We maintain road, canal and flood banks, and our crews still cut the steep ones by hand. We want a radio-controlled four-wheel slope mower, with the operator standing clear of the bank.

1. 40 machines a year.
2. It works along, up and down banks of 45 degrees, drives from flat ground onto such a bank without its nose touching, and turns on the spot. Top speed is at least 6 km/h.
3. It runs on petrol. The engine must keep its lubrication on those banks.
4. It cuts at least 1150 mm in one pass. The operator sets the cutting height by radio, from 50 mm or less to 130 mm or more. Hidden stumps must not wreck the height adjustment.
5. Blade tips run at no more than 90 m/s. Stones must not fly out forwards.
6. On the trailer it takes up no more than 2200 x 1700 x 1500 mm, and weighs no more than 750 kg dry.
7. A winch can pull it backwards up a bank with 6000 N, through a shackle with a 20 mm pin. Tie-down rings take 3000 N each.
8. If it rolls over, a guard over its top takes 3000 N.
9. If the radio link fails or a stop button is pressed, the engine stops and both blades and wheels are braked.
10. It uses wheels from our stores: 21 x 11-10, 540 mm in diameter and 280 mm wide, with four M12 bolts on a 110 mm circle and a 75 mm pilot. It obeys our 868 MHz transmitters. Electrics are 12 V.
11. It starts and works from 0 degrees C, in dust and wet grass.
12. If the drive has belts, each can be changed with the engine in place.

The maker is a general machinery builder. It cuts, forms, welds, machines and assembles metal, and has regular suppliers for castings, forgings, mouldings, rubber, springs, electronics, hydraulics and surface treatment.

# The design

**What a 45 degree bank asks**

I start with a design mass of 600 kg. My tally of pieces and bought units comes nearer 665 kg, so I use that for the slope sums. On 45 degrees the pull down the bank is 665 x 9.81 x 0.707 = 4610 N. At the tyre's 270 mm radius that is 311 N m on each of four wheels. Climbing at 6.5 km/h takes 4610 x 1.81 = 8.3 kW at the wheels. A 25 kW engine leaves 16.7 kW for the hydraulic losses and the blades; whether that does in dense growth is to be tested.

The track is 1160 mm, so the centre of mass must stay below 580 mm or the machine tips about its lower tyres' middles. Wheel motors, deck, battery and oil therefore sit low, and the engine group is the main mass up high.

**Three rotors between the tyres**

The wheelbase is 1320 mm, which leaves 780 mm between front and rear tyres. A single rotor of 1150 mm would reach √(575² − 440²) = 370 mm ahead of its centre at the tyres' inner faces. That leaves 20 mm for skirt, chain curtain and clearance. A longer wheelbase would buy room but make the machine harder to turn on the spot.

I use three rotors of 450 mm, 425 mm apart across the machine, so their paths overlap by 25 mm and cut 1300 mm. The middle one stands 205 mm ahead. Centres are then 472 mm apart and the tip circles miss each other by 22 mm, so plain V-belts can drive them without timing. Each rotor carries two free-swinging blades of 450 HB wear steel that fold back from a stone. Fifty-seven chains close the front.

**An engine that leans, and a shaft that doesn't notice**

A stock V-twin with an upright shaft won't keep its oil pick-up covered at 45 degrees, and a dry-sump special is hard to buy in forties. So engine, fuel tank and cage stand on a cradle that leans 25 degrees each way about a lengthwise axis 580 mm up. Leaning the full 45 degrees would bring the cradle's edge down to 451 mm, into the levelling actuator's anchor at 472 mm.

I estimate the worst levelling torque at 333 N m, leaning the wrong way on a full bank against the engine's own torque. The 6000 N actuator has at least 92 mm of lever, or 550 N m; I rate it at 510. Its screw locks itself.

Power has to cross that pivot. Hydraulic blade motors would do it, but would turn perhaps a fifth of the power into heat. Instead a 1:1 bevel gearbox under the engine drives a line shaft on the levelling axis itself, through a hollow trunnion, so leaning changes neither its length nor its angle. At 75 N m the 21 mm left under its keyseats sees 16 x 75000 / (π x 21³) = 41 MPa. A biting clutch can pass 271 N m, or 149 MPa, against some 175 MPa shear yield of C45; fatigue at the keyseats has still to be worked out.

A second gearbox turns the power upright again. Above it, belts drive two pumps; below it hangs an electromagnetic clutch-brake. Twin belts run from its 140 mm pulley to one of 155 mm in the chassis floor: 3600 x 140/155 = 3250 rpm, or 76.6 m/s at the tips.

**Letting the deck move**

The deck must rise and fall while its belts stay in line. A hexagonal quill slides in the floor pulley's sleeve and stands in the middle spindle, so the main belts keep their height. Four steel posts guide the deck and four hangers carry it. Its 114 kg weigh 1120 N; the lift gives at least 2280 N. A folding link sits between actuator and lift tube. When a stump pushes the deck up, the link folds and the actuator takes no load.

**Wheels and oil**

Each side has its own closed circuit, one 12 cc pump and two 315 cc motors, so steering is a difference in speed. The pump gives 12 x 3600 = 43.2 l/min, which would turn the wheels at 69 rpm; I count on 64 rpm, or 6.5 km/h. The motors give 365 N m continuously; 250 cc would give 290 N m, too little for the bank's 311. The pumps' relief valves are set to hold the peak at 490 N m. Each motor drives a 42CrMo4 axle in its own two bearings, so the motor shaft carries torque only.

The two charge pumps draw 18 l/min together. One 25 mm suction hose carries that at 0.6 m/s to a Y piece, with a 19 mm branch to each pump. The tank's pick-up pipe ends in its middle, to stay in oil on a slope.

**Plate, because there are forty**

Forty a year pays for no press tools or moulds. The chassis is mostly laser-cut and folded S355, 4 to 8 mm thick, welded and painted. Covers are S235 of 2 or 3 mm. Without suspension a hump leaves the machine on two diagonal wheels, so a folded beam ahead of each axle closes the chassis to a box against twist. Shafts, hubs and housings are turned, with paired bearing seats cut in one chucking. Spindle housings and pump pulleys are aluminium. Engine, gearboxes, clutch, hydraulics, actuators, belts, bearings and electrical units, but for the controller board, are bought.

**Wiring, building and getting back in**

Looms and hoses run along the floor in P clips, clear of the lift. Cables to the cradle cross beside the pivot with slack. The control box has eight sockets, each with its own key. Mowing while it levels and steers at once draws 43 A; the alternator gives 50 A. Losing the link drops every relay: ignition goes off, the clutch brakes the blades, and valves vent the spring-applied wheel brakes.

Axle units and lift go into the welded chassis first. The deck is raised from below, the cradle lowered from above, and the pump shelf slides in from behind. Main belts, idler pulley and guards follow, through the gap between the left side plate and the cradle, and leave the same way. For the deck belts the quill is pushed up and they pass under it.

**Check against the brief**

- Volume: met; no piece needs press tools or moulds.
- Working on 45 degrees: met for the motors' continuous torque only while all four wheels pull alike. With fuel and oil the mower weighs some 700 kg and needs 700 x 9.81 x 0.707 x 0.27 / 4 = 328 N m a wheel, against 365 rated. The other 37 N m a wheel, or 550 N in all, are left for rolling drag. On two diagonal wheels each needs 656 N m, over the 490 peak: missed, so wheel motors and pumps must grow. Grip is missed on wet grass, where lug tyres stay below the coefficient of 1 that 45 degrees asks. It needs spikes or a winch rope; the buyer must say which is allowed. Grip on dry grass, rolling drag and tipping are to be tested, tipping once the centre of mass is worked out.
- Driving onto the bank: met from the foot; tyre and nose tip allow about 67 degrees. A sharp 45 degree crest is another matter: it rises 251 mm between the wheels, and the deck's sides lift to only 130 mm, so it grounds. To the buyer: must it also drive on from above, over crests that sharp?
- Turning on the spot: to be tested on turf. Speed: I count on 6.5 km/h against the 6 asked; it hangs on the leakage of motors and pumps and is to be tested.
- Engine lubrication: missed straight up or down a full bank, where nothing levels the engine and it leans the whole 45 degrees. Across the bank it still leans 20 degrees, which is to be tested. Hard to buy or not, the engine must get a dry sump and a fuel feed that its maker approves for 45 degrees every way. The cradle stays, since leaning the engine uphill also helps against tipping.
- Cut: met, 1300 mm wide and 38 to 152 mm high. Stumps: met for a push from below, by the folding link; a head-on blow goes through the deck's posts and slide blocks into the chassis and is to be tested. The deck has no gauge wheels, so it can scalp a hump.
- Tip speed: met, 76.6 m/s. Thrown stones: to be tested.
- Size: met, within 2000 x 1500 x 1320 mm. Mass: met, even at 665 kg against 750; the changes still open have 85 kg left.
- Winching: the lug is met, at 34 MPa shear behind its hole against 205 for S355. The whole chassis is to be tested.
- Tie-downs: met by the two rings at the tail, rated 5000 N each; their seats in the side plates are to be tested.
- Rollover: missed over the engine, met for the top tube of the protective hoop; its legs, struts and feet are to be tested. Between the struts the tube sees 3000 x 490/4 = 368 N m, or 200 MPa in S355. But cage and air intake stand over 100 mm higher, so on flat ground they touch first and the hoop doesn't protect them. It needs a second bow ahead of the cage, and both must reach above and outside cage and intake at every lean of the cradle; the trailer leaves 1500 - 1320 = 180 mm of height. At full lean the cage swings out to some 455 mm from the middle, past the hoop's feet at 430 mm, so the new bow's legs and feet have still to be worked out.
- Stops: met in the circuit; stopping times are to be tested. The brakes' holding torque isn't known yet and must exceed the 656 N m that the bank asks of each wheel when only two diagonal ones bear.
- Petrol, wheels, transmitter band and 12 V: met. The receiver must also match the transmitters' code, which we have to ask for.
- Cold, dust and wet: to be tested. In frost it needs HV 32 oil and a warm-up, since VG 46 would overload the pump cases. The control box relies on a foam seal squeezed by a third.
- Belts: met; the pump belts leave to the rear, with the rear panel and the fan guard off.

On the controller board the two pump actuators' plugs have different keys. If they were alike, a fitter could swap them and cross left and right, which would show when neutral is set. On a bank that could send the mower at someone.

The model that follows has neither the dry sump and its fuel feed nor the larger roll guard, the stronger wheel drive and the surer grip. I hold back its release for all of these.

design.py (build123d, millimetres) builds the pieces and their assembly, and ends with product, the parts list, where each made piece names the folder of its shop programs. Part 1 of 6:

FILE: design.py
import math
from collections import defaultdict
from functools import cache

from build123d import *


X, Y, Z = Vector(1, 0, 0), Vector(0, 1, 0), Vector(0, 0, 1)  # forward, left, up
SIDES = (-1, 1)  # right, left
UP = (Align.CENTER, Align.CENTER, Align.MIN)

# ---- Stock and standard holes
THIN, MEDIUM, SHEET, PLATE, LEVER, FORK_T = 2, 3, 4, 5, 8, 10
CLEAR = {3: 3.2, 5: 5.5, 6: 6.6, 8: 9, 10: 11, 12: 13.5}
PITCH = {3: 0.5, 5: 0.8, 6: 1, 8: 1.25, 10: 1.5, 12: 1.75}
KEYS = {15: (5, 5, 3), 25: (8, 7, 4), 28.6: (6.35, 6.35, 3.6), 32: (10, 8, 5), 35: (10, 8, 5), 50: (14, 9, 5.5)}  # DIN 6885, and the 1/4 inch crankshaft key: width, height, depth in the shaft
BEARINGS = {6008: (40, 68, 15), 6208: (40, 80, 18), 6205: (25, 52, 15), 6305: (25, 62, 17), 6010: (50, 80, 16), 6210: (50, 90, 20)}
CIRCLIPS = {62: (2, 65), 80: (2.5, 83.5), 90: (3, 93.5), 50: (2, 47)}  # DIN 472 and DIN 471: thickness, groove
CLIP_PLAY = 0.15
BELTS = {"A": (13, 8, 3.3, 12), "SPA": (12.7, 10, 2.8, 14), "XPA": (12.7, 10, 2.8, 14)}  # ISO 4183: top width, height, pitch line below the top, groove depth
GROOVE_ANGLE = 38  # ISO 4183 for these sections on pulleys over 118; a belt narrows to it as it bends
BELT_FLANK = math.tan(math.radians(GROOVE_ANGLE / 2))
CLINCH_HOLE, WELD_NUT_H = {5: 6.4, 6: 8.7}, 6.5
FLANGE_BOLTS = {5: (8, 5.4, 11.8, 1), 6: (10, 6.6, 14.2, 1.1), 8: (13, 8.1, 18, 1.2), 10: (15, 9.2, 22.3, 1.5), 12: (16, 11.5, 26.6, 1.8)}  # DIN 6921: across flats, height, flange, its rim
FLANGE_NUTS = {5: (8, 5, 11.8, 1), 6: (10, 6, 14.2, 1.1), 8: (13, 8, 17.9, 1.2), 10: (15, 10, 21.8, 1.5), 12: (18, 12, 26, 1.8)}  # DIN 6923
LOCK_NUTS = {5: (8, 4.7, 6.2), 8: (13, 6.8, 9.2), 12: (18, 10.8, 14.4)}  # ISO 7040: across flats, thread, height
SHOULDER_SCREWS = {6: (5, 9.5, 2.4, 10, 4.5), 10: (8, 13, 2.8, 16, 7)}  # ISO 7379: thread, its length, neck, head, its height

# ---- Wheels and axles. Along an axle, 0 is the outer face of the side plate.
AXLE_X, TRACK, SIDE = 660, 1160, 335  # SIDE: the outer face of a side plate
TYRE_R, TYRE_W, LUG_H, LUGS = 270, 280, 20, 12
RIM_R, RIM_W, RIM_LIP = 127, 216, 15  # 10 x 8.5 inch rim
AXLE_Z, WHEEL_MID, DISC_T, WHEEL_TURN = TYRE_R, TRACK / 2 - SIDE, 4, 15
WHEEL_PCD, WHEEL_PILOT, HUB_FACE, HUB_END = 110, 75, 255, 266  # wheel face: 4 x M12 on PCD 110
MOTOR_FLANGE, MOTOR_PCD, MOTOR_SPIGOT, MOTOR_SHAFT = 150, 124, 80, 32
FLANGE_T = 12
AXLE_START, AXLE_COLLAR, INNER_BEARING, OUTER_BEARING, AXLE_SEAL, HOUSING_END = 59, 109, 114, 182, 207, 226
HUB_START, HUB_BORE, HUB_NECK, HUB_FLANGE = OUTER_BEARING + BEARINGS[6208][2], 35, 50, 14
SLEEVE_START, SLEEVE_L = 7, 101.8
AXLE_KEYS_AT, AXLE_KEY_L, AXLE_THREAD, SLIP = (84, 231), (45, 56), 28, 0.06
MOTOR_PORTS, BRAKE_PORT, MOTOR_PORT_R, MOTOR_L = (28, 68), 105, 92, 217

# ---- Chassis
INNER = SIDE - PLATE
SHIM = 1  # what is bolted between the welded side plates is short by one shim a side
BETWEEN = INNER - SHIM
FLOOR_Z, PAN_Z = 390, 180
FLOOR_REAR, FLOOR_FRONT, TAIL_X = -400, 500, -750
FLOOR_HEEL = (-560, PAN_Z + 6.5)  # where the floor's rear slope meets the pan
NOSE_FOOT, NOSE_TIP, NOSE_TOP = (765, PAN_Z), (1065, 540), (1018, 568)
EAR_Z, EAR_Y, BRIDGE_Z = 795, 275, 955
BRIDGE_FRONT, BRIDGE_REAR = -592, -708
BULKHEADS = (-120, 470)  # their inner faces
CROSS_TUBE, CROSS_TUBE_Z = (40, 30, 3), (512, 478)  # one stiffens each bulkhead under its bearing
BEAM_W, BEAM_H, BEAM_NOTCH = 126, 146, (24, 36)  # ahead of each axle a beam closes pan and slope to a box, which keeps the chassis from twisting
LAMP_AT, LAMP_STUD, LAMP_SCREW = (-655, 882), 30, -66  # stud and screw: up the lamp
ARM_BOLTS = ((219, 556), (312, 510))
SHELF_BOLTS = ((-471, 608), (-364, 608), (-250, 608))
BLOCK_BOLTS, BLOCK_MAIN_BOLT = ((-390, 532), (-230, 532), (-390, 442), (-230, 442)), (-446, 527)
EARTH_BOLT, RING_BOLT, CLIP_BOLT = (-551, 493), (-640, 680), (-452, 738)
PANEL_KNOB, PANEL_BOLT = (-718, 555), (-718, 420)
TRAY_BOLTS = ((610, 410), (860, 410))
TRAY_Z, TRAY_X = 389, (570, 900)
TOW_Z, TOW_REACH, HITCH_BOLTS = 300, 38, ((70, 245), (70, 295), (135, 337))
NOSE_SLOPE = math.degrees(math.atan2(NOSE_TIP[1] - NOSE_FOOT[1], NOSE_TIP[0] - NOSE_FOOT[0]))
NOSE_BOLTS, REFLECTOR, REFLECTOR_AT = ((285, 290), (418, 250)), (165, 42, 6), (985, 483)  # the bolts: up the slope, across
OPENING_Y, OPENING_H, TRIM, TRIM_GRIP = (212, 232), 52, 2, 8  # the bulkheads' feet, their openings and the edge trim

# ---- Hood, arms and hoop. Arms, hood and the hoop's front feet meet in one sloping plane, the pad.
CREST, CREST_Y, BROW, BROW_Y = (800, 820), 215, (1020, 612), 295
PAD_SLOPE = 22
PAD = Plane((CREST[0], 0, CREST[1]), x_dir=(-math.cos(math.radians(PAD_SLOPE)), 0, -math.sin(math.radians(PAD_SLOPE))), z_dir=(-math.sin(math.radians(PAD_SLOPE)), 0, math.cos(math.radians(PAD_SLOPE))))
FOOT_BOLTS = ((194, 396), (272, 396))  # down the pad, across
HOOD_TOP = Plane(((CREST[0] + BROW[0]) / 2, 0, (CREST[1] + BROW[1]) / 2), x_dir=Y, z_dir=(CREST[1] - BROW[1], 0, BROW[0] - CREST[0]))
HOOD_BOLTS, HOOD_BOLT_Z = (-255, -160, 160, 255), 589
GRILLE, GRILLE_SCREWS, GRILLE_T, GRILLE_HOLE, GRILLE_PITCH = (270, 236), (246, 212), 1.5, 9, 15
HOOP_D, HOOP_WALL, HOOP_BEND = 33.7, 2.6, 100
HOOP_SOCKET_D, HOOP_SOCKET_L, HOOP_SHORT = 38, 50, 16
HOOP_FOOT, HOOP_CORNER, HOOP_TOP = (232, 430), (80, 550, 1025), (-355, 345, 1183)  # it is widest where the engine leans out
STRUT_D, STRUT_WALL, STRUT_SHORT, STRUT_FOOT = 26.9, 2.6, 5, (-652, 245)
REAR_FOOT_BOLTS = ((-690, 245), (-606, 212))
TAIL_TOP = BRIDGE_Z + MEDIUM
TAIL_BROW, TAIL_TIP = (-722, 258, TAIL_TOP), (-905, 170, 700)
TAIL_MID, TAIL_RISE = (Vector(TAIL_BROW[0] + k * TAIL_TIP[0], 0, TAIL_BROW[2] + k * TAIL_TIP[2]) / 2 for k in (1, -1))
TAIL_SLOPE = Plane(TAIL_MID, x_dir=Y, z_dir=TAIL_RISE.cross(Y))
BEACON_AT, BLOWER_BOLTS, STOP_AT = (-640, 110), ((-665, -45), (-665, 45)), (-160, 72)  # the stop button: across and down the tail's slope

# ---- Engine cradle. Its heights count from the levelling axis.
PIVOT_Z, TILT = 580, 25
CRANK_X, ENGINE_Z, CRADLE_Y = 130, 100, 277
ENGINE_BOLTS, GEARBOX_BOLTS = 250, 139.2  # squares: engine feet, and the 7.75 inch circle of its drive face
BEARING_L, BEARING_BOLTS, BEARING_FLANGE, GRUB_AT = 51, 144, 15, 43  # UCFL208
TRUNNION_D, TRUNNION_BORE, TRUNNION_FLANGE, TRUNNION_PILOT, TRUNNION_PCD = 40, 33, 10, 5, 66
TRUNNION_PLAY = 1.5  # the bearing inserts slide on the trunnions by this much before they are locked
END_PLATES = tuple(x - s * (BEARING_L + TRUNNION_PLAY + TRUNNION_FLANGE) for x, s in zip(BULKHEADS, SIDES))  # their outer faces
LEVEL_PIN, LEVEL_BASE_Y = (-20, -108), 300
LEVEL_X = END_PLATES[0] + LEVER / 2
BUFFER_AT, BUFFER_H = (BULKHEADS[1] + PLATE / 2, 170), 20
TANK_X, TANK_Y, TANK_Z, TANK_BOLTS = (-280, -100), 150, (180, 595), ((-178, 174), (-120, 174))
TANK_SLOPE, NECK_L = ((-180, 592), (-278, 480)), 22
TANK_OUTLET, FUEL_HOSE_Z = (-165, -100), 128
SHIELD_X, SHIELD_Z, SHIELD_BOLTS, STAY_AT = (-170, 113), (145, 460), ((-45, 165), (30, 165)), (-120, 438)
PILLAR_D, PILLAR_L, PILLAR_THREAD = 16, CRADLE_Y - TANK_Y, 18
RIB_PITCH, RIB_EYE, CAGE_Z, TIE_Z, SLOT = 80, (406, 704), ENGINE_Z + PLATE, (335, 535), SHEET + 0.3
TIE_CROSS, TIE_CROSS_SIDE = (565, 495), (503, 450)  # where the slots of rib and tie end, below and above
CAGE_BOLTS, CRADLE_FLANGE = ((522, 218), (575, 40)), (541, 150)  # the flanges run on under the cage
COUPLING_GUARD_X, COUPLING_GUARD_Y, COUPLING_GUARD_Z, COUPLING_GUARD_BOLT = (-45, 64), (46, 90), -42, (-35, 106)
CRADLE_WINDOW_AT, CRADLE_WINDOW, WINDOW_R = (170, 205), (270, 76), 20
SENSOR_AT, SENSOR_BOLTS, SENSOR_H = (-25, 215), 56, 25

# ---- Engine; it counts from the middle of its mounting face
VEE, HEAD_R, HEAD_Z, SHROUD_Z, SHROUD_LEDGE, FAN_GUARD_Z = 45, 285, (55, 205), (230, 360), 322, 405
CANISTER_AT, CANISTER_Y, CANISTER_D, RAIN_CAP_AT = (227, 445), (-170, 190), 144, (170, -70, 582)
SILENCER_AT, STARTER_AT, DIPSTICK = (340, 85), (0, -190), ((70, -150, 35), (62, -200, 70))
TAIL_PIPE = ((310, 185, 85), (310, 228, 85), (300, 228, 310), (300, 268, 350))  # it blows up and out, clear of cage and hoop
THROTTLE_AT = (175, 28, 215)  # the plug of the throttle actuator between the cylinders

# ---- Transmission
BOX_HALF, BOX_SHAFT, SHAFT_D, CRANK_D = 62, 112, 25, 28.6
COUNTER_X, COUNTER_BOLTS = -370, 84
COUPLING_L, COUPLING_GRIP, LINE_D, SHAFT_GUARD_D = 90, 35, 30, 76.1
COUPLING_GRUB = (COUPLING_L - COUPLING_GRIP) / 2
LINE_FRONT = CRANK_X - BOX_SHAFT - (COUPLING_L - 2 * COUPLING_GRIP)
LINE_REAR = COUNTER_X + BOX_SHAFT + (COUPLING_L - 2 * COUPLING_GRIP)
LINE_KEYS_AT, LINE_KEY_L = (COUPLING_GRIP / 2, LINE_FRONT - LINE_REAR - COUPLING_GRIP / 2), 32
SHELF_Z, SHELF_X = PIVOT_Z + BOX_HALF + PLATE, (-682, -228)
SHELF_LOW, SHELF_WALL, SHELF_LIP, CHEEK_Y, CHEEK = 590, 520, 597, 65, ((-320, 540), (SHELF_X[0] + PLATE, 602))
PUMP_AT, PUMP_BOLTS, PUMP_FLANGE, PUMP_SHAFT, PUMP_PITCH = (-583, 165), 106, 12, 15, 125  # SAE A bolt spacing and plain holes
PUMP_Z, PUMP_SLIDE, PUMP_CLAMPS, PUMP_JACK = SHELF_Z - 2 * PLATE, (-14, 20), ((-641, 229), (-548, 87)), (-655, 95, 615)
PUMP_PULLEY_Z, PUMP_L, PUMP_PORTS, CASE_PORT, FAN_HUB, FAN_WASHER = SHELF_Z + 5, 98, (25, 30), (55, -70), 8, 4
SWASH_Z, SWASH_OUT, SWASH_LEVER, SWASH_SQUARE, SWASH = 585, 68, 60, 10, 18
SERVO_Y, SERVO_BASE_X = PUMP_AT[1] - SWASH_OUT - PLATE / 2, PUMP_AT[0] + 195
CLUTCH_Z, CLUTCH_L, CLUTCH_PITCH, MAIN_GROOVES, MAIN_RIM = 405, 100, 140, (9, 24), 33  # the twin main belts' grooves, from the underside of both pulleys
PULLEY_L, GROOVES = 50, (16, 34)  # a small pulley's hub, and its grooves from the hub's underside
PULLEY_NOSE, DECK_HUB = (37, 2), 50  # a hub's end bears on an inner ring only; behind it the deck pulleys' hubs are thicker
JACK_PITCH, HEX, JACK_FLANGE, JACK_PCD, JACK_BARREL = 155, 32, 150, 126, 104
HEX_PLAY, PULLEY_RIM, JACK_PRESS = 0.3, 10, 0.02
JACK_END, JACK_FOOT, JACK_LOWER, JACK_UPPER, JACK_TOP, JACK_SEAT, JACK_NIPPLE, JACK_CROWN = -48, -40, -38, -12, 14, 18, 82, 96  # from the floor's top face
JACK_CAP, JACK_HUB, JACK_DISH, JACK_KEY_L, JACK_NECK = (35, 4), (76, 38), 110, 32, 46
SHAFT_NUT, FINE, THREAD_RELIEF = (70, 14), 1.5, (47.5, 3)  # M50 x 1.5: the nut's outside and height, the pitch, and the relief under the thread
JACK_KEY_AT, JACK_NUT = JACK_SEAT + 2 + JACK_KEY_L / 2, JACK_SEAT + JACK_HUB[1]
# An idler's pivot, tail post and anchor count from its pulley; its arm swings in for a worn belt, and out to lay a new one
MAIN_IDLER = dict(d=150, pivot=(-100, 18), tail=(-105, 136), anchor=(180, 136), swing=(-14, 18), spring="Main spring", name="Main idler")
DECK_IDLER = dict(d=120, pivot=(-82, 20), tail=(-41, 104), anchor=(196, 92), swing=(-22, 18), spring="Idler spring", name="Idler")
DRIVE_SQUARE, DRIVE_SQUARE_AT = 13, (-68, 62)  # a half-inch bar swings a deck idler off its belt
IDLER_WASHER, IDLER_SLEEVE, IDLER_BOSS, IDLER_SEAT, IDLER_PIN, IDLER_FLOAT, IDLER_HEAD = 2.5, 32, (32, 24), 23, 20, 1, (27, 6)
SPRING_Z, POST_D, TAIL_POST, ANCHOR_POST, IDLER_THREAD = 26, 14, 31, 42, 21
SPRINGS = {"Main spring": dict(wire=4, d=30, coils=40, free=210, idler=MAIN_IDLER, pins=(POST_D, 8)), "Idler spring": dict(wire=3.5, d=28, coils=36, free=172, idler=DECK_IDLER, pins=(POST_D, POST_D))}  # pins: what the hooks go round
HOOK_L, HOOK_THREAD, HOOK_BOW = 160, 128, (20, 23)  # the hook bolt, run back through its bracket, leaves the main spring slack
BRACKET_AT, BRACKET_BOLTS = 45, (30, 56)  # ahead of the hook; ahead of the bracket's wall
GUARD_TOP, BELT_WAY, IDLER_WAY = FLOOR_Z + OPENING_H + THIN, 95, 165  # the guards of the main belts: height, half width, and left wall beside the idler
TUNNEL_X, TUNNEL_CREST, ARM_GAP = (-284, BULKHEADS[0] - PLATE), 515, 14
FENCE_X, FENCE_FLANGE, FENCE_LIP = (BULKHEADS[0] + 2, 195), 28, 16
IDLER_COVER_X, IDLER_COVER_NOTCH, IDLER_COVER_BOLT = (BULKHEADS[0] + 3, 40), (-28, 42), (56, 130)
PULLEY_HOOD_X, PULLEY_HOOD_Z, PULLEY_HOOD_BOLTS = (-28, 44), 492, ((FENCE_X[1] + 16, 60), (0, 66))  # its rear foot; its top; its front and rear screws
TORQUE_PIN = (0, -48)
BOX_PILLARS = ((-325, 160), (-455, 175))
FAN_GUARD_X, FAN_GUARD_Y, FAN_GUARD_TOP, FAN_GUARD_BOLT = (-678, -536), 248, 750, (-630, 265)
BELT_GUARD_REAR, BELT_GUARD_FRONT = (FAN_GUARD_X[1] + 5, FAN_GUARD_Y), (-292, 88)
LOOM_WINDOW_X, LOOM_WINDOW = -405, (206, 56)

# ---- Cutting deck. Its heights count from its top face.
DECK_Z, CUT, CUT_NOW, CUT_RANGE = 255, 1300, 135, (38, 152)
TIP_R, ROTOR_PIVOT, BLADE_W, BLADE_T, BAR_T, BUSH_L = 225, 150, 50, 5, 10, 12.6
ROTORS = ((-105, TIP_R - CUT / 2), (100, 0), (-105, CUT / 2 - TIP_R))
DECK_Y, DECK_END_X, DECK_FRONT, DECK_REAR = 685, (-270, 182), (450, 136), (-355, 570)  # its front lies so far ahead that a chain pushed back misses the blades
GUARD_Y, GUARD_Z, GUARD_X, GUARD_TOE, WEAR_T, WEAR_X = 750, -142, (-318, 162), 22, 12, (-222, 95)
GUSSET_X, GUSSET_TURN, GUSSET_IN = (-264, 137), 26, 62  # they close the deck's four corners
FLAP_Z, FLAP_T, FLAP_STRIP, FLAP_BOLTS = (-156, -70), 5, 25, [(265 * k, -83) for k in range(-2, 3)]
SEAT_Z, SPINDLE_PCD, SPINDLE_SPIGOT, SPINDLE_PITCH = -2 * SHEET, 104, 70, 160
UPPER_BEARING, LOWER_BEARING, BAR_Z, PULLEY_Z, DRIVE_PCD = -11, -79, -114, 4, 76
NIPPLE_Z, HEAD_TOP, SPINDLE_THREAD = -42, 74, 26
ROTOR_KEY, OUTER_KEY, MIDDLE_KEY = (-91, 20), (PULLEY_Z + PULLEY_L / 2, 45), (16, 20)  # middle and length; the middle pulley has two, opposite
ROTOR_CUP, ROTOR_PILOT, ROTOR_SEAT, ROTOR_RIM = 41, 48, -105, -122  # the end screw lies in a cup, out of the stubble
SPINDLE_BODY, SPINDLE_FOOT = 78, ROTOR_SEAT + 2
QUILL_HEX, QUILL_NECK, QUILL_HEAD, QUILL_Z = 27, 22, 18, (39.5, 206)
CUP_D, CUP_Z, CUP_FLOOR, KEEPER_D, KEEPER_BOLTS, KEEPER_THREAD = 44, (28, 58), 34, 84, 70, 14  # the middle spindle's head, in which the quill stands
ROTOR_NECK, BLADE_BOLT_HOLE, BUSH_D, BUSH_NECK, BUSH_FILLET = 9, 12.3, 24, BLADE_T + 0.6, 1
COVER_Z, COVER_PILLARS = 55, ((-172, 553), (-28, 553), (192, 120), (-172, 40))
COVER_PILLAR_L = SHEET + COVER_Z - THIN
BELLOWS_D, BELLOWS_FOLDS, BELLOWS_CUFF, BELLOWS_RING = (112, 152), 5, 16, (156, 204)  # round the quill, from the belt cover to the floor housing
BELLOWS_PCD, BELLOWS_TURN = 184, 25  # the ring's screws stand clear of the deck belts
DOME_AT, DOME_D, DOME_H, HOSE_D, SPIGOT_L, CUFF_L = (-110, 465), 150, 67, 48, 34, 26
CHAIN_SHIFT, CHAIN_TAB, REAR_SKIRT = 14, 12, -128
CHAIN_PITCH, CHAIN_LINKS, CHAIN_INSET, ROD_Z, CHAINS, ROD_LENGTHS = 23, 5, 24, -24, (24, 9, 24), {24: 590, 9: 245}
CHAIN_BAYS = {24: 4, 9: 3}  # of a row, between its lugs

LIFT_X, LIFT_Z, LIFT_ARM, LIFT_CRANK, HANGER_L = (-165, 400), 462, 140, 110, 217
LIFT_NOW = math.degrees(math.asin((CUT_NOW - sum(CUT_RANGE) / 2) / LIFT_ARM))
LIFT_TUBE, LIFT_AXLE, LIFT_PLAY, LIFT_SEAT, LIFT_JOURNAL, LIFT_THREAD = 32, 20, 1, 22, 24, 24
ARM_Y, TIE_Y, PUSH_LEAD, LIFT_BASE = 232, (-260, -252), 20, (635, 253)
KNUCKLE, FLOAT_L, FLOAT_W, FLOAT_STOP, FORK_GAP = 36, 85, 26, 48, LEVER + 1  # from the front tube to the float link's pivot; the link; along it to its stop pin
TIE_BOLTS = (204, LIFT_X[1] - LIFT_X[0] - 204)
HANGER_X = tuple(x - LIFT_ARM * math.cos(math.radians(LIFT_NOW)) for x in LIFT_X)
HANGER_TOP = LIFT_Z + LIFT_ARM * math.sin(math.radians(LIFT_NOW))
POSTS, POST_DIA, POST_L, GUIDE_PCD, GUIDE_Z = ((-300, 175), (305, 175)), 30, 275, 64, (-30, 40)
GUIDE_FLANGE, LIFT_BORE, POST_COLLAR = 10, 22, (38, 86)  # the collars stop the deck when the ground lifts it, and washers on the posts catch it 3 below the lowest cut
PIN_HOLE, PIN_PLAY, POST_CENTRE, POST_SPIGOT, POST_THREAD, POST_SEAT = 10, 0.2, 5, 3.5, 26, 80
# What pushes on the deck goes through two slide blocks into slotted plates under the floor, once the posts have given by the blocks' play
THRUST_AT, THRUST_BLOCK, THRUST_PLAY, THRUST_WALL = (-403, 280, 55), (25, 12, 32), 0.5, 24
THRUST_SLOT_Z, THRUST_GAP, DECK_RIB_END, DECK_RIB_H = (190, 349), 13, 300, (60, 25)
RAM = dict(closed=240, stroke=100, pin=10, eye=29, slot=LEVER + 0.6, throat=26, tube=38, motor=44, can=75)
LEVELLER = RAM | dict(closed=270, motor=46, can=92)
SERVO = dict(closed=165, stroke=60, pin=6, eye=15.5, slot=PLATE + 0.6, throat=13, tube=24, motor=26, can=55)

# ---- Electrics and oil
BOX_X, BOX_Y, BOX_Z = (-530, -305), 190, (SHELF_Z + PILLAR_L, 903)
LID_SCREWS, LID_PLAY, SWITCH_AT, AERIAL_AT = (-490, -345), 0.4, (-400, -145), (-345, 110)
BOARD, BOARD_AT, BOARD_T, BOARD_LIFT = (130, 100), (-457, -75), 1.6, 10
BOARD_HOLES = [(60 * k, 45 * s) for k in (-1, 0, 1) for s in SIDES]
BOARD_PLUGS = {"supply": (-37, 33), "right actuator": (-18, 33), "left actuator": (6, 33), "harness": (38, 33), "receiver": (54, -28)}
SUPPLY_PEG_AT, SUPPLY_PEG_D = (5.62, 3.48), 1.8  # the locating peg of the supply's header, Molex Mega-Fit 76829-0102, from the middle of its pins
RELAYS_AT, RELAY_BOLTS, RECEIVER_AT, RECEIVER_BOLTS = (sum(BOX_X) / 2, 50), 190, (-345, -75), 120
SOCKETS = [(x, z) for z in (806, 852) for x in (-490, -442, -394, -346)]
BATTERY_AT, BATTERY, STRAP_BOLTS = (668, -150), (175, 207, 175), 285  # LB1 case
OIL_TANK_X, OIL_TANK_BOLTS = 843, (90, 380)
HORN_AT = (-200, 470)
PLUG_L, RELAY_H, RECEIVER_H, TERMINAL_AT = 32, 60, 35, (-60, 75)
SIGNAL_PINS = (24, "12 pins of 10 A")  # each socket has a key of its own
SOCKET_KINDS = {"A": SIGNAL_PINS, "B": SIGNAL_PINS, "C": SIGNAL_PINS, "D": (36, "2 pins of 100 A"), "E": SIGNAL_PINS, "F": SIGNAL_PINS, "G": (36, "4 pins of 25 A and 6 of 5 A"), "H": SIGNAL_PINS}
BLOCK_X, BLOCK_Y, BLOCK_Z, BLOCK_PORTS, BLOCK_COIL = (-465, -215), 260, (400, 550), ((-445, 466), (-410, 444)), (-420, 522)
DRIVE_PORTS, BRAKE_LINE, TANK_LINE = (312, 276), (294, 434), (276, 500)  # on the blocks' ends
HOSE_Z, SUCTION_Z, LOOM_Y = 415, 418, 260
OIL_TANK, OIL_CAP_AT, OIL_FILTER_AT, SUCTION_Y, COOLER_PORTS, FITTING_L = (160, 420, 160), (-50, -175), (-38, -110), 32, ((121, 80), (121, 20), (-121, 80)), 18
AIR_DOME, BREATHER_X = (117, 150, 80), -48  # the breather stays in air, and the suction in oil, at 45 degrees to either side
# One suction hose runs from the tank to a Y piece, and a branch from there to each charge pump: oil hose with a wire helix, SAE 100R4
SUCTION_BORE, BRANCH_BORE, SUCTION_WALL = 25, 19, 4.5
SUCTION_D, BRANCH_D = SUCTION_BORE + 2 * SUCTION_WALL, BRANCH_BORE + 2 * SUCTION_WALL
WYE_D, WYE_LEG, WYE_TAIL, WYE_WALL, WYE_ANGLE = 35, 48, 30, 2, 22.5  # its body, a leg up to the hose tail, the tail and its wall, and each branch's angle
DRAIN_D, DRAIN_UNDER, DRAIN_OVER = 15, 375, 447  # the pumps' case drains, and the heights at which they cross the suction hoses
# The ways along the floor keep clear of the deck lift. Each has P clips of its own bore: y, which side the bolt is on, the spacer under it, x of the clips
WAYS = {
    "looms": (22, 280, -1, 20, (-20, 100, 215, 323, 420)),
    "starter": (22, -280, 1, 20, (225, 323)),
    "left drive": (30, 311, -1, 0, (-38, 140, 265, 380)),
    "right drive": (30, -311, 1, 0, (-38, 140, 265, 380)),
    "tank": (50, -124, -1, 0, (-220, -40, 120, 240, 360)),
    "Y piece": (WYE_D, -116, -1, 0, (-380,)),
}
P_CLIP_TAB, P_CLIP_BAND = 13, 3
STARTER_LOOPS = (20, -10)  # the starter's plus and minus run back to these x behind their last clip, in loops that pay out as the engine leans
BLOWER_Z, MANIFOLD, MANIFOLD_END = 860, (-560, 205, 938), (-523, 262, 920)
CLIP_TILT, CLIP_REACH, CLIP_OUT = 30, 100, 55


# ======== Helpers ========


def on(origin, z_dir=Z, x_dir=None):
    """A place with its z along z_dir."""
    return Location(Plane(origin, x_dir=x_dir, z_dir=z_dir))


def polar(r, angle):
    return r * math.cos(math.radians(angle)), r * math.sin(math.radians(angle))


def ring_of(diameter, count=4, start=45):
    return [polar(diameter / 2, start + 360 * k / count) for k in range(count)]


def square_of(a, b=None):
    return [(i * a / 2, j * (a if b is None else b) / 2) for i in SIDES for j in SIDES]


def paired(points):
    """Each (x, y) on the right and on the left."""
    return [(x, s * y) for s in SIDES for x, y in points]


def across(points):
    """An outline from its left half."""
    return [*points, *[(p[0], -p[1], *p[2:]) for p in reversed(points)]]


def side_of(points, s):
    return [(x, s * y, z) for x, y, z in points]


def strip(a, b, half):
    """A facet over the whole width, from (x, z) a to b."""
    return across([(a[0], half, a[1]), (b[0], half, b[1])])


def pad(down, y, high=0):
    return tuple(PAD.from_local_coords((down, -y, high)))


def rounded(points, radius, sharp=(), wider=None):
    """A flat face through the points with its corners rounded, but for those numbered in sharp; wider gives some of them a radius of their own."""
    points, edges, ends = [Vector(p) for p in points], [], []
    for k, p in enumerate(points):
        a, b = points[k - 1] - p, points[(k + 1) % len(points)] - p
        half = math.radians(a.get_angle(b)) / 2
        if k in sharp or half > 1.55:
            ends.append((p, p))
            continue
        back = min((wider or {}).get(k, radius) / math.tan(half), 0.45 * a.length, 0.45 * b.length)
        a, b, r = a.normalized(), b.normalized(), back * math.tan(half)
        ends.append((p + a * back, p + b * back))
        edges.append(Edge.make_three_point_arc(ends[-1][0], p + (a + b).normalized() * (r / math.sin(half) - r), ends[-1][1]))
    edges += [Edge.make_line(ends[k - 1][1], ends[k][0]) for k in range(len(points))]
    return Face(Wire.combine(edges)[0])


def bend_radius(t):
    """Inside a bend: thin sheet is S235 and takes one thickness, plate is S355 and takes half as much again."""
    return t if t < SHEET else 1.5 * t


def fold(t, outward, *facets, corner=4, wider=None):
    """Sheet metal t thick behind the facets, which are corners on one face of the sheet. Each facet hangs by a bend on an earlier one with which it shares an edge, and is flattened onto that edge and its next corner."""
    normal_of = lambda ring: sum((a.cross(b) for a, b in zip(ring, ring[1:] + ring[:1])), Vector()).normalized()
    edges_of = lambda ring: list(zip(ring, ring[1:] + ring[:1]))
    rings, spot, bends = [list(facets[0])], {p: Vector(p) for p in facets[0]}, []
    if normal_of([spot[p] for p in rings[0]]).dot(outward) < 0:
        rings[0].reverse()
    for facet in map(list, facets[1:]):
        parent, a, b = next((k, a, b) for k, ring in enumerate(rings) for a, b in edges_of(ring) if a in facet and b in facet)
        n = (spot[b] - spot[a]).cross(Vector(next(p for p in facet if p not in (a, b))) - spot[a]).normalized()
        spot.update({p: Vector(p) - n * (Vector(p) - spot[a]).dot(n) for p in facet if p not in spot})
        rings.append(facet if (b, a) in edges_of(facet) else facet[::-1])
        bends.append((parent, len(rings) - 1, a, b))
    normals, moved, solids = [normal_of([spot[p] for p in ring]) for ring in rings], {}, []
    for i, j, a, b in bends:
        along = (spot[b] - spot[a]).normalized()
        into, onward, angle = normals[i].cross(along), along.cross(normals[j]), normals[i].get_angle(normals[j])
        outside = onward.dot(normals[i]) < 0
        radius = bend_radius(t) + t * outside
        back = radius * math.tan(math.radians(angle / 2))
        relief = lambda p: 3 * t * (sum(p in bend[2:] for bend in bends) > 1)  # where two bends meet
        ends = {a: spot[a] + along * relief(a), b: spot[b] - along * relief(b)}
        for p, q in ((a, b), (b, a)):
            moved[i, p, q], moved[j, p, q] = ends[p] + into * back, ends[p] + onward * back
        u, v = moved[i, a, b], moved[i, b, a]
        section = Face(Wire.make_polygon([u, v, v - normals[i] * t, u - normals[i] * t]))
        solids.append(Solid.revolve(section, angle, Axis(u + normals[i] * (-radius if outside else radius), normals[i].cross(normals[j]))))
    for i, ring in enumerate(rings):
        points, sharp, radii = [], [], {}
        for k, p in enumerate(ring):
            radii[len(points)] = (wider or {}).get(p, corner)
            at_bends = [moved[i, p, q] for q in (ring[k - 1], ring[(k + 1) % len(ring)]) if (i, p, q) in moved]
            sharp += range(len(points), len(points) + len(at_bends))
            points += at_bends or [spot[p]]
        solids.append(Solid.extrude(rounded(points, corner, sharp, radii), normals[i] * -t))
    return solids[0].fuse(*solids[1:], tol=1e-5).clean()


def pierce(points, axis, d, reach=12):
    """Holes d across through the wall at each point."""
    with Locations(*[on(p, axis) for p in points]):
        Cylinder(d / 2, 2 * reach, mode=Mode.SUBTRACT)


def window(face, reach=8):
    extrude(face, reach, both=True, mode=Mode.SUBTRACT)


def turn(*profile, mode=Mode.ADD):
    """Revolves a half section about z; a corner is (diameter, z) or (diameter, z, chamfer)."""
    corners, points = [Vector(p[0] / 2, 0, p[1]) for p in profile], []
    for k, (p, given) in enumerate(zip(corners, profile)):
        points += [p + (corners[j % len(corners)] - p).normalized() * given[2] for j in (k - 1, k + 1)] if given[2:] else [p]
    revolve(Face(Wire.make_polygon(points)), Axis.Z, mode=mode)


def rod(a, b, d, mode=Mode.ADD):
    with Locations(on(a, Vector(b) - Vector(a))):
        Cylinder(d / 2, (Vector(b) - Vector(a)).length, align=UP, mode=mode)


def block(x, y, z, radius=0, mode=Mode.ADD):
    """A block between the given limits, its upright edges rounded."""
    corners = [(x[0], y[0], z[0]), (x[1], y[0], z[0]), (x[1], y[1], z[0]), (x[0], y[1], z[0])]
    extrude(rounded(corners, radius, () if radius else range(4)), z[1] - z[0], dir=Z, mode=mode)


def tapped(place, d, depth):
    """A blind tapped hole from place, against its z: thread to depth, core drill three pitches deeper."""
    core, end = d - PITCH[d], -depth - 3 * PITCH[d]
    section = Face(Wire.make_polygon([(0, 0, 0), (d / 2, 0, 0), (d / 2, 0, -depth), (core / 2, 0, -depth), (core / 2, 0, end), (0, 0, end - 0.3 * core)]))
    add(place * Solid.revolve(section, 360, Axis.Z), mode=Mode.SUBTRACT)


def key_place(d, z, angle=0):
    return Rot(0, 0, angle) * on((d / 2 - KEYS[d][2], 0, z), X, Z)


def keyseat(d, z, length, mode=Mode.SUBTRACT, angle=0):
    """The seat of a key on a shaft, at an angle from its +x side; added, it is the key of a bought shaft."""
    with BuildSketch(Plane(key_place(d, z, angle))) as seat:
        SlotOverall(length, KEYS[d][0])
    extrude(seat.sketch, KEYS[d][1], mode=mode)


def keyway_depth(d):
    return d / 2 - KEYS[d][2] + KEYS[d][1] + 0.3


def keyway(d, z0, z1):
    block((0, keyway_depth(d)), (-KEYS[d][0] / 2, KEYS[d][0] / 2), (z0, z1), mode=Mode.SUBTRACT)


def groove(section, pitch, z):
    """A V-groove as corners of a half section, from below."""
    top, _, above, deep = BELTS[section]
    rim, floor = pitch + 2 * above, top / 2 - deep * BELT_FLANK
    return [(rim, z - top / 2), (rim - 2 * deep, z - floor), (rim - 2 * deep, z + floor), (rim, z + top / 2)]


def clip_groove(d, z, way=1):
    """A circlip's groove from z, as corners of a half section in the order of way."""
    t, floor = CIRCLIPS[d]
    return [(d, z), (floor, z), (floor, z + way * (t + CLIP_PLAY)), (d, z + way * (t + CLIP_PLAY))]


def bent_tube(points, d, wall, radius):
    with BuildPart() as tube:
        with BuildLine() as path:
            FilletPolyline(*points, radius=radius)
        with BuildSketch(Plane(points[0], z_dir=Vector(points[1]) - Vector(points[0]))):
            Circle(d / 2)
            if wall:
                Circle(d / 2 - wall, mode=Mode.SUBTRACT)
        sweep(path=path.wire())
    return tube.part


def tensioner(a, b, along, out):
    """Where the idler stands on the slack run of a belt from a to b: x points toward b, y away from the belt. All belts run clockwise, seen from above."""
    return on(a, Z, Vector(b) - Vector(a)) * Pos(along, out)


def idler_points(name):
    """Pivot, tail post and anchor of an idler, in its own place."""
    _, hand, size = IDLERS[name]
    return [(hand * x, y) for x, y in (size["pivot"], size["tail"], size["anchor"])]


def idler_holes(name):
    """Where pivot and anchor stand on the plate."""
    return [tuple((IDLERS[name][0] * Pos(p)).position)[:2] for p in idler_points(name)[::2]]


def nose_place(up, y):
    """On the outer face of the nose's slope."""
    return on((NOSE_FOOT[0], y, NOSE_FOOT[1]), (-Z).rotate(Axis.Y, -NOSE_SLOPE), X.rotate(Axis.Y, -NOSE_SLOPE)) * Pos(up, 0)


def crank_tip(x, lead=0):
    """The pin of a lift crank that hangs from the tube at x."""
    back, down = polar(LIFT_CRANK, 90 - LIFT_NOW - lead)
    return x - back, LIFT_Z - down


def way_middle(name):
    """y and z of a way along the floor."""
    bore, y, _, spacer_l, _ = WAYS[name]
    return y, FLOOR_Z + spacer_l + P_CLIP_BAND + bore / 2


def clip_bolts(name):
    bore, y, side, _, along = WAYS[name]
    return [(x, y + side * (bore / 2 + P_CLIP_TAB)) for x in along]


def wye_place():
    """The Y piece lies in its clip with its right branch aimed under that pump's inlet."""
    y, z = way_middle("Y piece")
    return Pos(PUMP_AT[0] - PUMP_PORTS[0] + (PUMP_AT[1] + PUMP_PORTS[1] + y) / math.tan(math.radians(WYE_ANGLE)), y, z)


def wye_leg(s, out=WYE_LEG + WYE_TAIL):
    """A place along the Y piece's stem (0), or its right or left branch, z outward and x up."""
    return Rot(0, 0, s * (180 - WYE_ANGLE)) * on((out, 0, 0), X, Z)


def belt_guard_wall(share, out, z):
    """A point along the belt guard's left wall from its rear end, out from its outer face."""
    a, b = Vector(BELT_GUARD_REAR), Vector(BELT_GUARD_FRONT)
    return tuple(a + (b - a) * share + Z.cross(b - a).normalized() * out + Z * z)


def hose_clip_place(s):
    return on((CLIP_BOLT[0], s * SIDE, CLIP_BOLT[1]), Y * s, (X * -s).rotate(Axis.Y, CLIP_TILT))


def chain_rows():
    """The middle of each chain rod under the deck, x along the rod and y outward."""
    corners = [Vector(p) for p in ((DECK_END_X[1], DECK_Y), DECK_FRONT, (DECK_FRONT[0], -DECK_FRONT[1]), (DECK_END_X[1], -DECK_Y))]
    return [on((a + b) / 2 + Z * ROD_Z, Z, b - a) * Pos(shift, -CHAIN_INSET) for a, b, shift in zip(corners, corners[1:], (-CHAIN_SHIFT, 0, CHAIN_SHIFT))]


def chain_span(count):
    """Half the room between the two end lugs of a row."""
    return count * CHAIN_PITCH / 2 + 1


def chain_lugs(count):
    """The middle of each lug along a row; the inner ones stand between two chains."""
    bays, end = CHAIN_BAYS[count], chain_span(count) + PLATE / 2
    return [-end, *[count * CHAIN_PITCH * (k / bays - 0.5) for k in range(1, bays)], end]


CHAIN_LUGS = [row * on((u - PLATE / 2, 0, 0), X, Y) for row, count in zip(chain_rows(), CHAINS) for u in chain_lugs(count)]
BELT_GUARD_BOLT = belt_guard_wall(0.55, 17, 0)[:2]
BELLOWS_BOLTS = [(ROTORS[1][0] + u, v) for u, v in ring_of(BELLOWS_PCD, 4, BELLOWS_TURN)]
MAIN_IDLER_AT, DECK_IDLER_AT, DECK_SPAN = (270, 52), (250, 60), math.dist(*ROTORS[:2])
IDLERS = {  # place, hand (-1: the arm is turned over), sizes
    "main": (tensioner((COUNTER_X, 0), ROTORS[1], *MAIN_IDLER_AT), 1, MAIN_IDLER),
    "right": (tensioner(ROTORS[1], ROTORS[0], *DECK_IDLER_AT), 1, DECK_IDLER),
    "left": (tensioner(ROTORS[1], ROTORS[2], DECK_SPAN - DECK_IDLER_AT[0], DECK_IDLER_AT[1]), -1, DECK_IDLER),
}
HOOK_AT = idler_holes("main")[1]
FLOOR_NUTS = [IDLER_COVER_BOLT, *[(HOOK_AT[0] + BRACKET_AT + x, HOOK_AT[1]) for x in BRACKET_BOLTS]]


# ======== Chassis ========


def ear_plane(s):
    """The outer face of a side plate's ear at the tail lamp, x up the lamp."""
    rise = Vector(0, s * (EAR_Y - SIDE), BRIDGE_Z - EAR_Z)
    origin = Vector(LAMP_AT[0], s * SIDE, EAR_Z) + rise * ((LAMP_AT[1] - EAR_Z) / rise.Z)
    return Plane(origin, x_dir=rise - X * 40, z_dir=rise.cross(X) * s)


@cache
def make_side_plate(s):
    knee = [(-492, SIDE, EAR_Z), (-712, SIDE, EAR_Z)]
    top = [(BRIDGE_REAR, EAR_Y, BRIDGE_Z), (BRIDGE_FRONT, EAR_Y, BRIDGE_Z)]
    edge = [(TAIL_X - 4, 700), (TAIL_X - 4, PAN_Z - 4), (-550, PAN_Z - 4), (-375, 318), (-335, 380), (470, 380), (550, PAN_Z - 4), (NOSE_FOOT[0] + 2, PAN_Z - 4),
            (NOSE_TIP[0] + 4, NOSE_TIP[1]), (NOSE_TOP[0] + 4, NOSE_TOP[1]), (945, 481), (380, 481), (350, 505), (215, 582), (160, 566), (-130, 568), (-407, 750)]
    with BuildPart() as plate:
        add(fold(PLATE, Y * s, side_of(knee + [(x, SIDE, z) for x, z in edge], s), side_of(knee + top, s), side_of(top + [(BRIDGE_FRONT, 195, BRIDGE_Z), (BRIDGE_REAR, 222, BRIDGE_Z)], s), corner=8))
        wall = lambda points: [(x, s * SIDE, z) for x, z in points]
        pierce(wall([(x, AXLE_Z) for x in (-AXLE_X, AXLE_X)]), Y, MOTOR_SPIGOT + 0.5)
        pierce(wall([(x + u, AXLE_Z + v) for x in (-AXLE_X, AXLE_X) for u, v in ring_of(MOTOR_PCD)] + [(x, LIFT_Z) for x in LIFT_X] + [*ARM_BOLTS, RING_BOLT]), Y, CLEAR[10])
        pierce(wall([*SHELF_BOLTS, *BLOCK_BOLTS, *TRAY_BOLTS, EARTH_BOLT]), Y, CLEAR[8])
        pierce(wall([PANEL_KNOB, PANEL_BOLT, CLIP_BOLT]), Y, CLEAR[6])
        pierce(wall([BLOCK_MAIN_BOLT]), Y, CLEAR[12])
        pierce([(x, s * y, BRIDGE_Z) for x, y in REAR_FOOT_BOLTS], Z, CLEAR[8])
        ear = ear_plane(s)
        pierce([ear.from_local_coords((u, 0)) for u in (LAMP_STUD, LAMP_SCREW)], ear.z_dir, CLEAR[5])
        pierce([ear.origin], ear.z_dir, 12)  # lamp lead
    return plate.part

@cache
def make_floor():
    rear, front = (FLOOR_REAR, FLOOR_Z), (FLOOR_FRONT, FLOOR_Z)
    with BuildPart() as floor:
        add(fold(SHEET, Z, strip(rear, front, INNER), strip(rear, FLOOR_HEEL, INNER), strip(front, (575, PAN_Z + 5.4), INNER), corner=1))
        top = lambda points: [(x, y, FLOOR_Z) for x, y in points]
        jack = ROTORS[1]
        pierce(top([jack]), Z, JACK_BARREL + 0.5)
        pierce(top([(jack[0] + u, v) for u, v in ring_of(JACK_PCD)]), Z, CLEAR[8] - 0.5)
        pierce(top(idler_holes("main")[:1]), Z, CLEAR[10])
        pierce(top(FLOOR_NUTS), Z, CLEAR[8])
        pierce(top([p for name in WAYS for p in clip_bolts(name)]), Z, CLEAR[6])
        pierce(top(paired(POSTS)), Z, 48)
        pierce(top([(x + u, y + v) for x, y in paired(POSTS) for u, v in ring_of(GUIDE_PCD, 3, 0)]), Z, 8)  # the guides are set to their posts
        with BuildSketch(Plane.XY.offset(FLOOR_Z)):
            with Locations(*paired([(x + 14, ARM_Y + 3) for x in HANGER_X])):
                RectangleRounded(76, 32, 5)  # hangers
            with Locations(*[(x - 6, y + LEVER / 2) for x, y in zip(LIFT_X, TIE_Y)]):
                RectangleRounded(124, 16, 5)  # tie cranks
            with Locations((LIFT_X[1] - 35, 0)):
                RectangleRounded(150, 64, 8)  # lift actuator's crank
            with Locations((COUNTER_X + 16, 0)):
                RectangleRounded(68, 70, 12)  # the clutch's bolt is reached here, and the main belts pass under it
        extrude(amount=-SHEET, mode=Mode.SUBTRACT)
        with BuildSketch(Plane((540, 0, 283), x_dir=Y, z_dir=(FLOOR_Z - PAN_Z - 5.4, 0, 75))):
            RectangleRounded(70, 156, 10)  # lift actuator
        extrude(amount=8, both=True, mode=Mode.SUBTRACT)
    return floor.part


@cache
def make_rear_pan():
    heel = (TAIL_X, PAN_Z)
    with BuildPart() as pan:
        add(fold(SHEET, -Z, strip((-550, PAN_Z), heel, INNER), strip(heel, (TAIL_X, 382), INNER), corner=1))
        pierce([(-600, s * 60, PAN_Z) for s in SIDES], Z, 20)  # drains
        pierce([(TAIL_X, s * y, z) for s in SIDES for y, z in HITCH_BOLTS], X, CLEAR[10])
    return pan.part


@cache
def make_nose():
    facets = [(565, PAN_Z), NOSE_FOOT, NOSE_TIP, NOSE_TOP]
    upstand = across([(NOSE_TOP[0], INNER, NOSE_TOP[1]), (NOSE_TOP[0], BROW_Y - 15, 602)])
    with BuildPart() as nose:
        add(fold(SHEET, -Z, *[strip(a, b, INNER) for a, b in zip(facets, facets[1:])], upstand, corner=1))
        pierce([(NOSE_TOP[0], y, HOOD_BOLT_Z) for y in HOOD_BOLTS], X, CLEAR[8], 6)
        pierce([nose_place(*p).position for p in paired(NOSE_BOLTS)], nose_place(0, 0).z_axis.direction, CLEAR[8])
        pierce([(620, s * 60, PAN_Z) for s in SIDES], Z, 20)  # drains
    return nose.part


@cache
def make_bulkhead():  # origin on the levelling axis
    stop = math.radians(TILT + 1)  # the cradle's buffers land on the gable
    gable = lambda y: (y, (ENGINE_Z - PLATE - BUFFER_H) / math.cos(stop) - y * math.tan(stop))
    floor, lintel, (inner, outer) = FLOOR_Z - PIVOT_Z, FLOOR_Z + OPENING_H - PIVOT_Z, OPENING_Y
    half = [gable(40), gable(INNER), (INNER, lintel), (outer, lintel), (outer, floor), (inner, floor), (inner, lintel)]
    with BuildPart() as bulkhead:
        extrude(rounded(half + [(-y, z) for y, z in reversed(half)], 3), PLATE, dir=Z)
        Hole(TRUNNION_D / 2 + 3)
        with GridLocations(BEARING_BOLTS, 0, 2, 1):
            Hole(CLEAR[12] / 2)
    return bulkhead.part


@cache
def make_cross_tube():
    wide, high, wall = CROSS_TUBE
    with BuildPart() as piece:
        with BuildSketch():
            RectangleRounded(wide, high, 1.5 * wall)
            RectangleRounded(wide - 2 * wall, high - 2 * wall, 0.5 * wall, mode=Mode.SUBTRACT)
        extrude(amount=2 * INNER)
    return piece.part


@cache
def make_axle_beam():  # origin at the foot of its wall
    knee, (wide, high) = (0, BEAM_H), BEAM_NOTCH
    with BuildPart() as beam:
        add(fold(SHEET, -X, strip((0, 0), knee, INNER), strip(knee, (BEAM_W, BEAM_H), INNER), corner=1))
        with BuildSketch(Plane.YZ):
            SlotOverall(2 * high, wide, rotation=90)  # drains the box, and clears the tow gusset
        extrude(amount=SHEET, mode=Mode.SUBTRACT)
    return beam.part


def beam_place(foot, top, behind=0):
    """An axle beam stands on a pan, its lip against the plate that rises from foot to top; behind is that plate's thickness, if these are on its far face."""
    run, rise, lip = top[0] - foot[0], top[1] - foot[1], PAN_Z + BEAM_H
    return Pos(foot[0] + ((lip - foot[1]) * run - behind * math.hypot(run, rise)) / rise - BEAM_W, 0, PAN_Z + SHEET)


def lug(outline, hole, t):
    """A flat lug or lever with a hole at its origin."""
    with BuildPart() as piece:
        extrude(rounded(outline, 3), t, dir=Z)
        Hole(hole / 2)
    return piece.part


@cache
def make_level_lug():
    reach = INNER - LEVEL_BASE_Y
    return lug([(-13, -9), (-4, -15), (reach, -30), (reach, 30), (-4, 15), (-13, 9)], PIN_HOLE + PIN_PLAY, LEVER)


@cache
def make_lift_lug():
    down = PAN_Z + SHEET - LIFT_BASE[1]
    return lug([(-12, 8), (-13, -8), (0, -30), (0, down), (115, down), (10, 16)], PIN_HOLE + PIN_PLAY, LEVER)


@cache
def make_tow_lug():
    return lug([(-22, -14), (-8, -26), (TOW_REACH, -40), (TOW_REACH, 40), (-8, 26), (-22, 14)], 22, LEVER)


@cache
def make_tow_gusset():  # stands behind the tow lug in the corner of the rear pan
    high, long = TOW_Z + 60 - PAN_Z, 180
    with BuildPart() as gusset:
        extrude(rounded([(0, 10), (10, 0), (long, 0), (long, 12), (30, high), (0, high)], 3), LEVER, dir=Z)
    return gusset.part


def under_slope(z):
    """A point (x, z) on the underside of the floor's rear slope."""
    run, fall = FLOOR_REAR - FLOOR_HEEL[0], FLOOR_Z - FLOOR_HEEL[1]
    return FLOOR_REAR - (FLOOR_Z - z) * run / fall + SHEET * math.hypot(run, fall) / fall, z


@cache
def make_thrust_plate():  # x forward, y up; it stands under the floor's rear slope
    (low, high), wide, under = THRUST_SLOT_Z, THRUST_BLOCK[0] + 2 * THRUST_PLAY, FLOOR_Z - SHEET
    front, sole = THRUST_AT[0] + wide / 2 + THRUST_WALL, PAN_Z - 4
    outline = [under_slope(PAN_Z + 16), (-525, sole), (front - 12, sole), (front, sole + 12), (front, under), (FLOOR_REAR + 10, under), under_slope(under - 8)]
    with BuildPart() as plate:
        extrude(rounded(outline, 2), LEVER, dir=Z)
        block((THRUST_AT[0] - wide / 2, THRUST_AT[0] + wide / 2), (low, high), (0, LEVER), 3, Mode.SUBTRACT)
    return plate.part


@cache
def make_spring_bracket():  # the hook bolt drops into its slot
    half, top = 16, SPRING_Z + 14
    with BuildPart() as bracket:
        add(fold(PLATE, -Z, strip((0, 0), (BRACKET_BOLTS[1] + 12, 0), half), strip((0, 0), (0, top), half), corner=3))
        with BuildSketch(Plane.YZ), Locations((0, SPRING_Z + 10)):
            SlotCenterToCenter(20, CLEAR[8], rotation=90)
        extrude(amount=PLATE, mode=Mode.SUBTRACT)
        pierce([(x, 0, 0) for x in BRACKET_BOLTS], Z, CLEAR[8])
    return bracket.part


@cache
def make_shim():  # slotted, so that it goes in beside a loose bolt
    with BuildPart() as shim:
        with BuildSketch():
            RectangleRounded(30, 30, 3)
            with Locations((0, -15)):
                SlotCenterToCenter(30, CLEAR[10], rotation=90, mode=Mode.SUBTRACT)
        extrude(amount=SHIM)
    return shim.part


@cache
def make_arm(s):
    out = SIDE + PLATE
    knee, tip = [pad(600, out, -THIN), (372, out, 507)], pad(224, 468, -THIN)
    heel = tuple(Vector(tip) + (Vector(knee[0]) - Vector(tip)) * 0.3)
    with BuildPart() as arm:
        add(fold(PLATE, Y * s, side_of(knee + [(338, out, 472), (168, out, 552)], s), side_of([knee[1], knee[0], heel, tip, (640, 466, 686), (620, 450, 655), (525, 400, 568)], s),
                 side_of([heel, tip, pad(178, 410, -THIN), pad(178, 376, -THIN), pad(310, 376, -THIN)], s), corner=6))
        pierce([(x, s * out, z) for x, z in ARM_BOLTS], Y, CLEAR[10])
        pierce([pad(down, s * y) for down, y in FOOT_BOLTS], PAD.z_dir, CLEAR[8])
    return arm.part


@cache
def make_hood():
    crest, brow, tip = (CREST[0], CREST_Y, CREST[1]), (BROW[0], BROW_Y, BROW[1]), pad(205, 470)
    cheek = [brow, crest, tip, (690, 480, 690), (1010, 340, 577)]
    tab = [crest, tip, pad(290, 462), pad(290, 378), pad(168, 378), pad(32, 222)]
    with BuildPart() as hood:
        add(fold(THIN, HOOD_TOP.z_dir, across([crest, brow]), across([brow, (BROW[0], BROW_Y, NOSE_TOP[1] + 6)]), across([crest, pad(24, CREST_Y - 18)]), *[side_of(f, s) for s in SIDES for f in (cheek, tab)]))
        for s in SIDES:
            a, b, c = map(Vector, side_of([crest, brow, tip], s))
            window(rounded([a + (b - a) * u + (c - a) * v for u, v in ((0.19, 0.12), (0.82, 0.12), (0.19, 0.8))], 8))
        with BuildSketch(HOOD_TOP):
            RectangleRounded(GRILLE[0] - 46, GRILLE[1] - 40, 10)
            with Locations(*[Pos(s * (172 + 7 * k), 70 - 40 * k) * Rot(0, 0, s * 40) for s in SIDES for k in range(5)]):
                SlotOverall(52, 11)
            with GridLocations(*GRILLE_SCREWS, 2, 2):
                Circle(CLEAR[6] / 2)
        extrude(amount=-THIN, mode=Mode.SUBTRACT)
        pierce([(BROW[0], y, HOOD_BOLT_Z) for y in HOOD_BOLTS], X, CLEAR[8], 6)
        pierce([pad(down, y) for down, y in paired(FOOT_BOLTS)], PAD.z_dir, CLEAR[8], 6)
    return hood.part


@cache
def make_grille():
    with BuildPart() as grille:
        with BuildSketch():
            RectangleRounded(*GRILLE, 8)
            with GridLocations(GRILLE_PITCH, GRILLE_PITCH, 15, 13):
                Circle(GRILLE_HOLE / 2, mode=Mode.SUBTRACT)
            with GridLocations(*GRILLE_SCREWS, 2, 2):
                Circle(CLEAR[6] / 2, mode=Mode.SUBTRACT)
        extrude(amount=GRILLE_T)
    return grille.part


@cache
def make_tail_cover():
    wing = [TAIL_BROW, TAIL_TIP, (-768, 335, 748), (-735, 322, 850)]
    with BuildPart() as cover:
        add(fold(MEDIUM, Z, across([(BRIDGE_FRONT, EAR_Y - 8, TAIL_TOP), (BRIDGE_REAR, EAR_Y - 8, TAIL_TOP), TAIL_BROW]), across([TAIL_BROW, TAIL_TIP]), *[side_of(wing, s) for s in SIDES]))
        for s in SIDES:
            a, b, c = map(Vector, side_of(wing[:3], s))
            window(rounded([a + (b - a) * u + (c - a) * v for u, v in ((0.16, 0.17), (0.62, 0.17), (0.16, 0.66))], 8))
        pierce([TAIL_SLOPE.from_local_coords(STOP_AT)], TAIL_SLOPE.z_dir, 22.3)
        with BuildSketch(TAIL_SLOPE):  # air inlets
            with Locations((0, 110)):
                SlotOverall(280, 20)
            with Locations((0, -30), (-68, 42), (68, 42)):
                SlotOverall(104, 14)
            with Locations(*[Pos(s * 146, -4) * Rot(0, 0, -s * 50) for s in SIDES]):
                SlotOverall(72, 16)
            with GridLocations(225, 0, 2, 1), Locations((0, -122)):
                SlotOverall(205, 22)
        extrude(amount=8, both=True, mode=Mode.SUBTRACT)
        pierce([(x, y, TAIL_TOP) for x, y in (*paired(REAR_FOOT_BOLTS), *BLOWER_BOLTS)], Z, CLEAR[8])
        pierce([(*BEACON_AT, TAIL_TOP)], Z, CLEAR[10])
    return cover.part


@cache
def make_rear_panel():
    edge = [(TAIL_X, BETWEEN, 386), (TAIL_X, BETWEEN, 690)]
    with BuildPart() as panel:
        add(fold(THIN, -X, across(edge), *[side_of(edge + [(-698, BETWEEN, 690), (-698, BETWEEN, 386)], s) for s in SIDES]))
        with BuildSketch(Plane.YZ.offset(TAIL_X)):
            with Locations((0, 600)), GridLocations(180, 30, 3, 4):
                SlotOverall(150, 10)  # air for the pump fans
            with Locations(HORN_AT):
                Circle(CLEAR[8] / 2)
        extrude(amount=THIN, mode=Mode.SUBTRACT)
        pierce([(x, s * BETWEEN, z) for s in SIDES for x, z in (PANEL_KNOB, PANEL_BOLT)], Y, CLINCH_HOLE[6])
    return panel.part
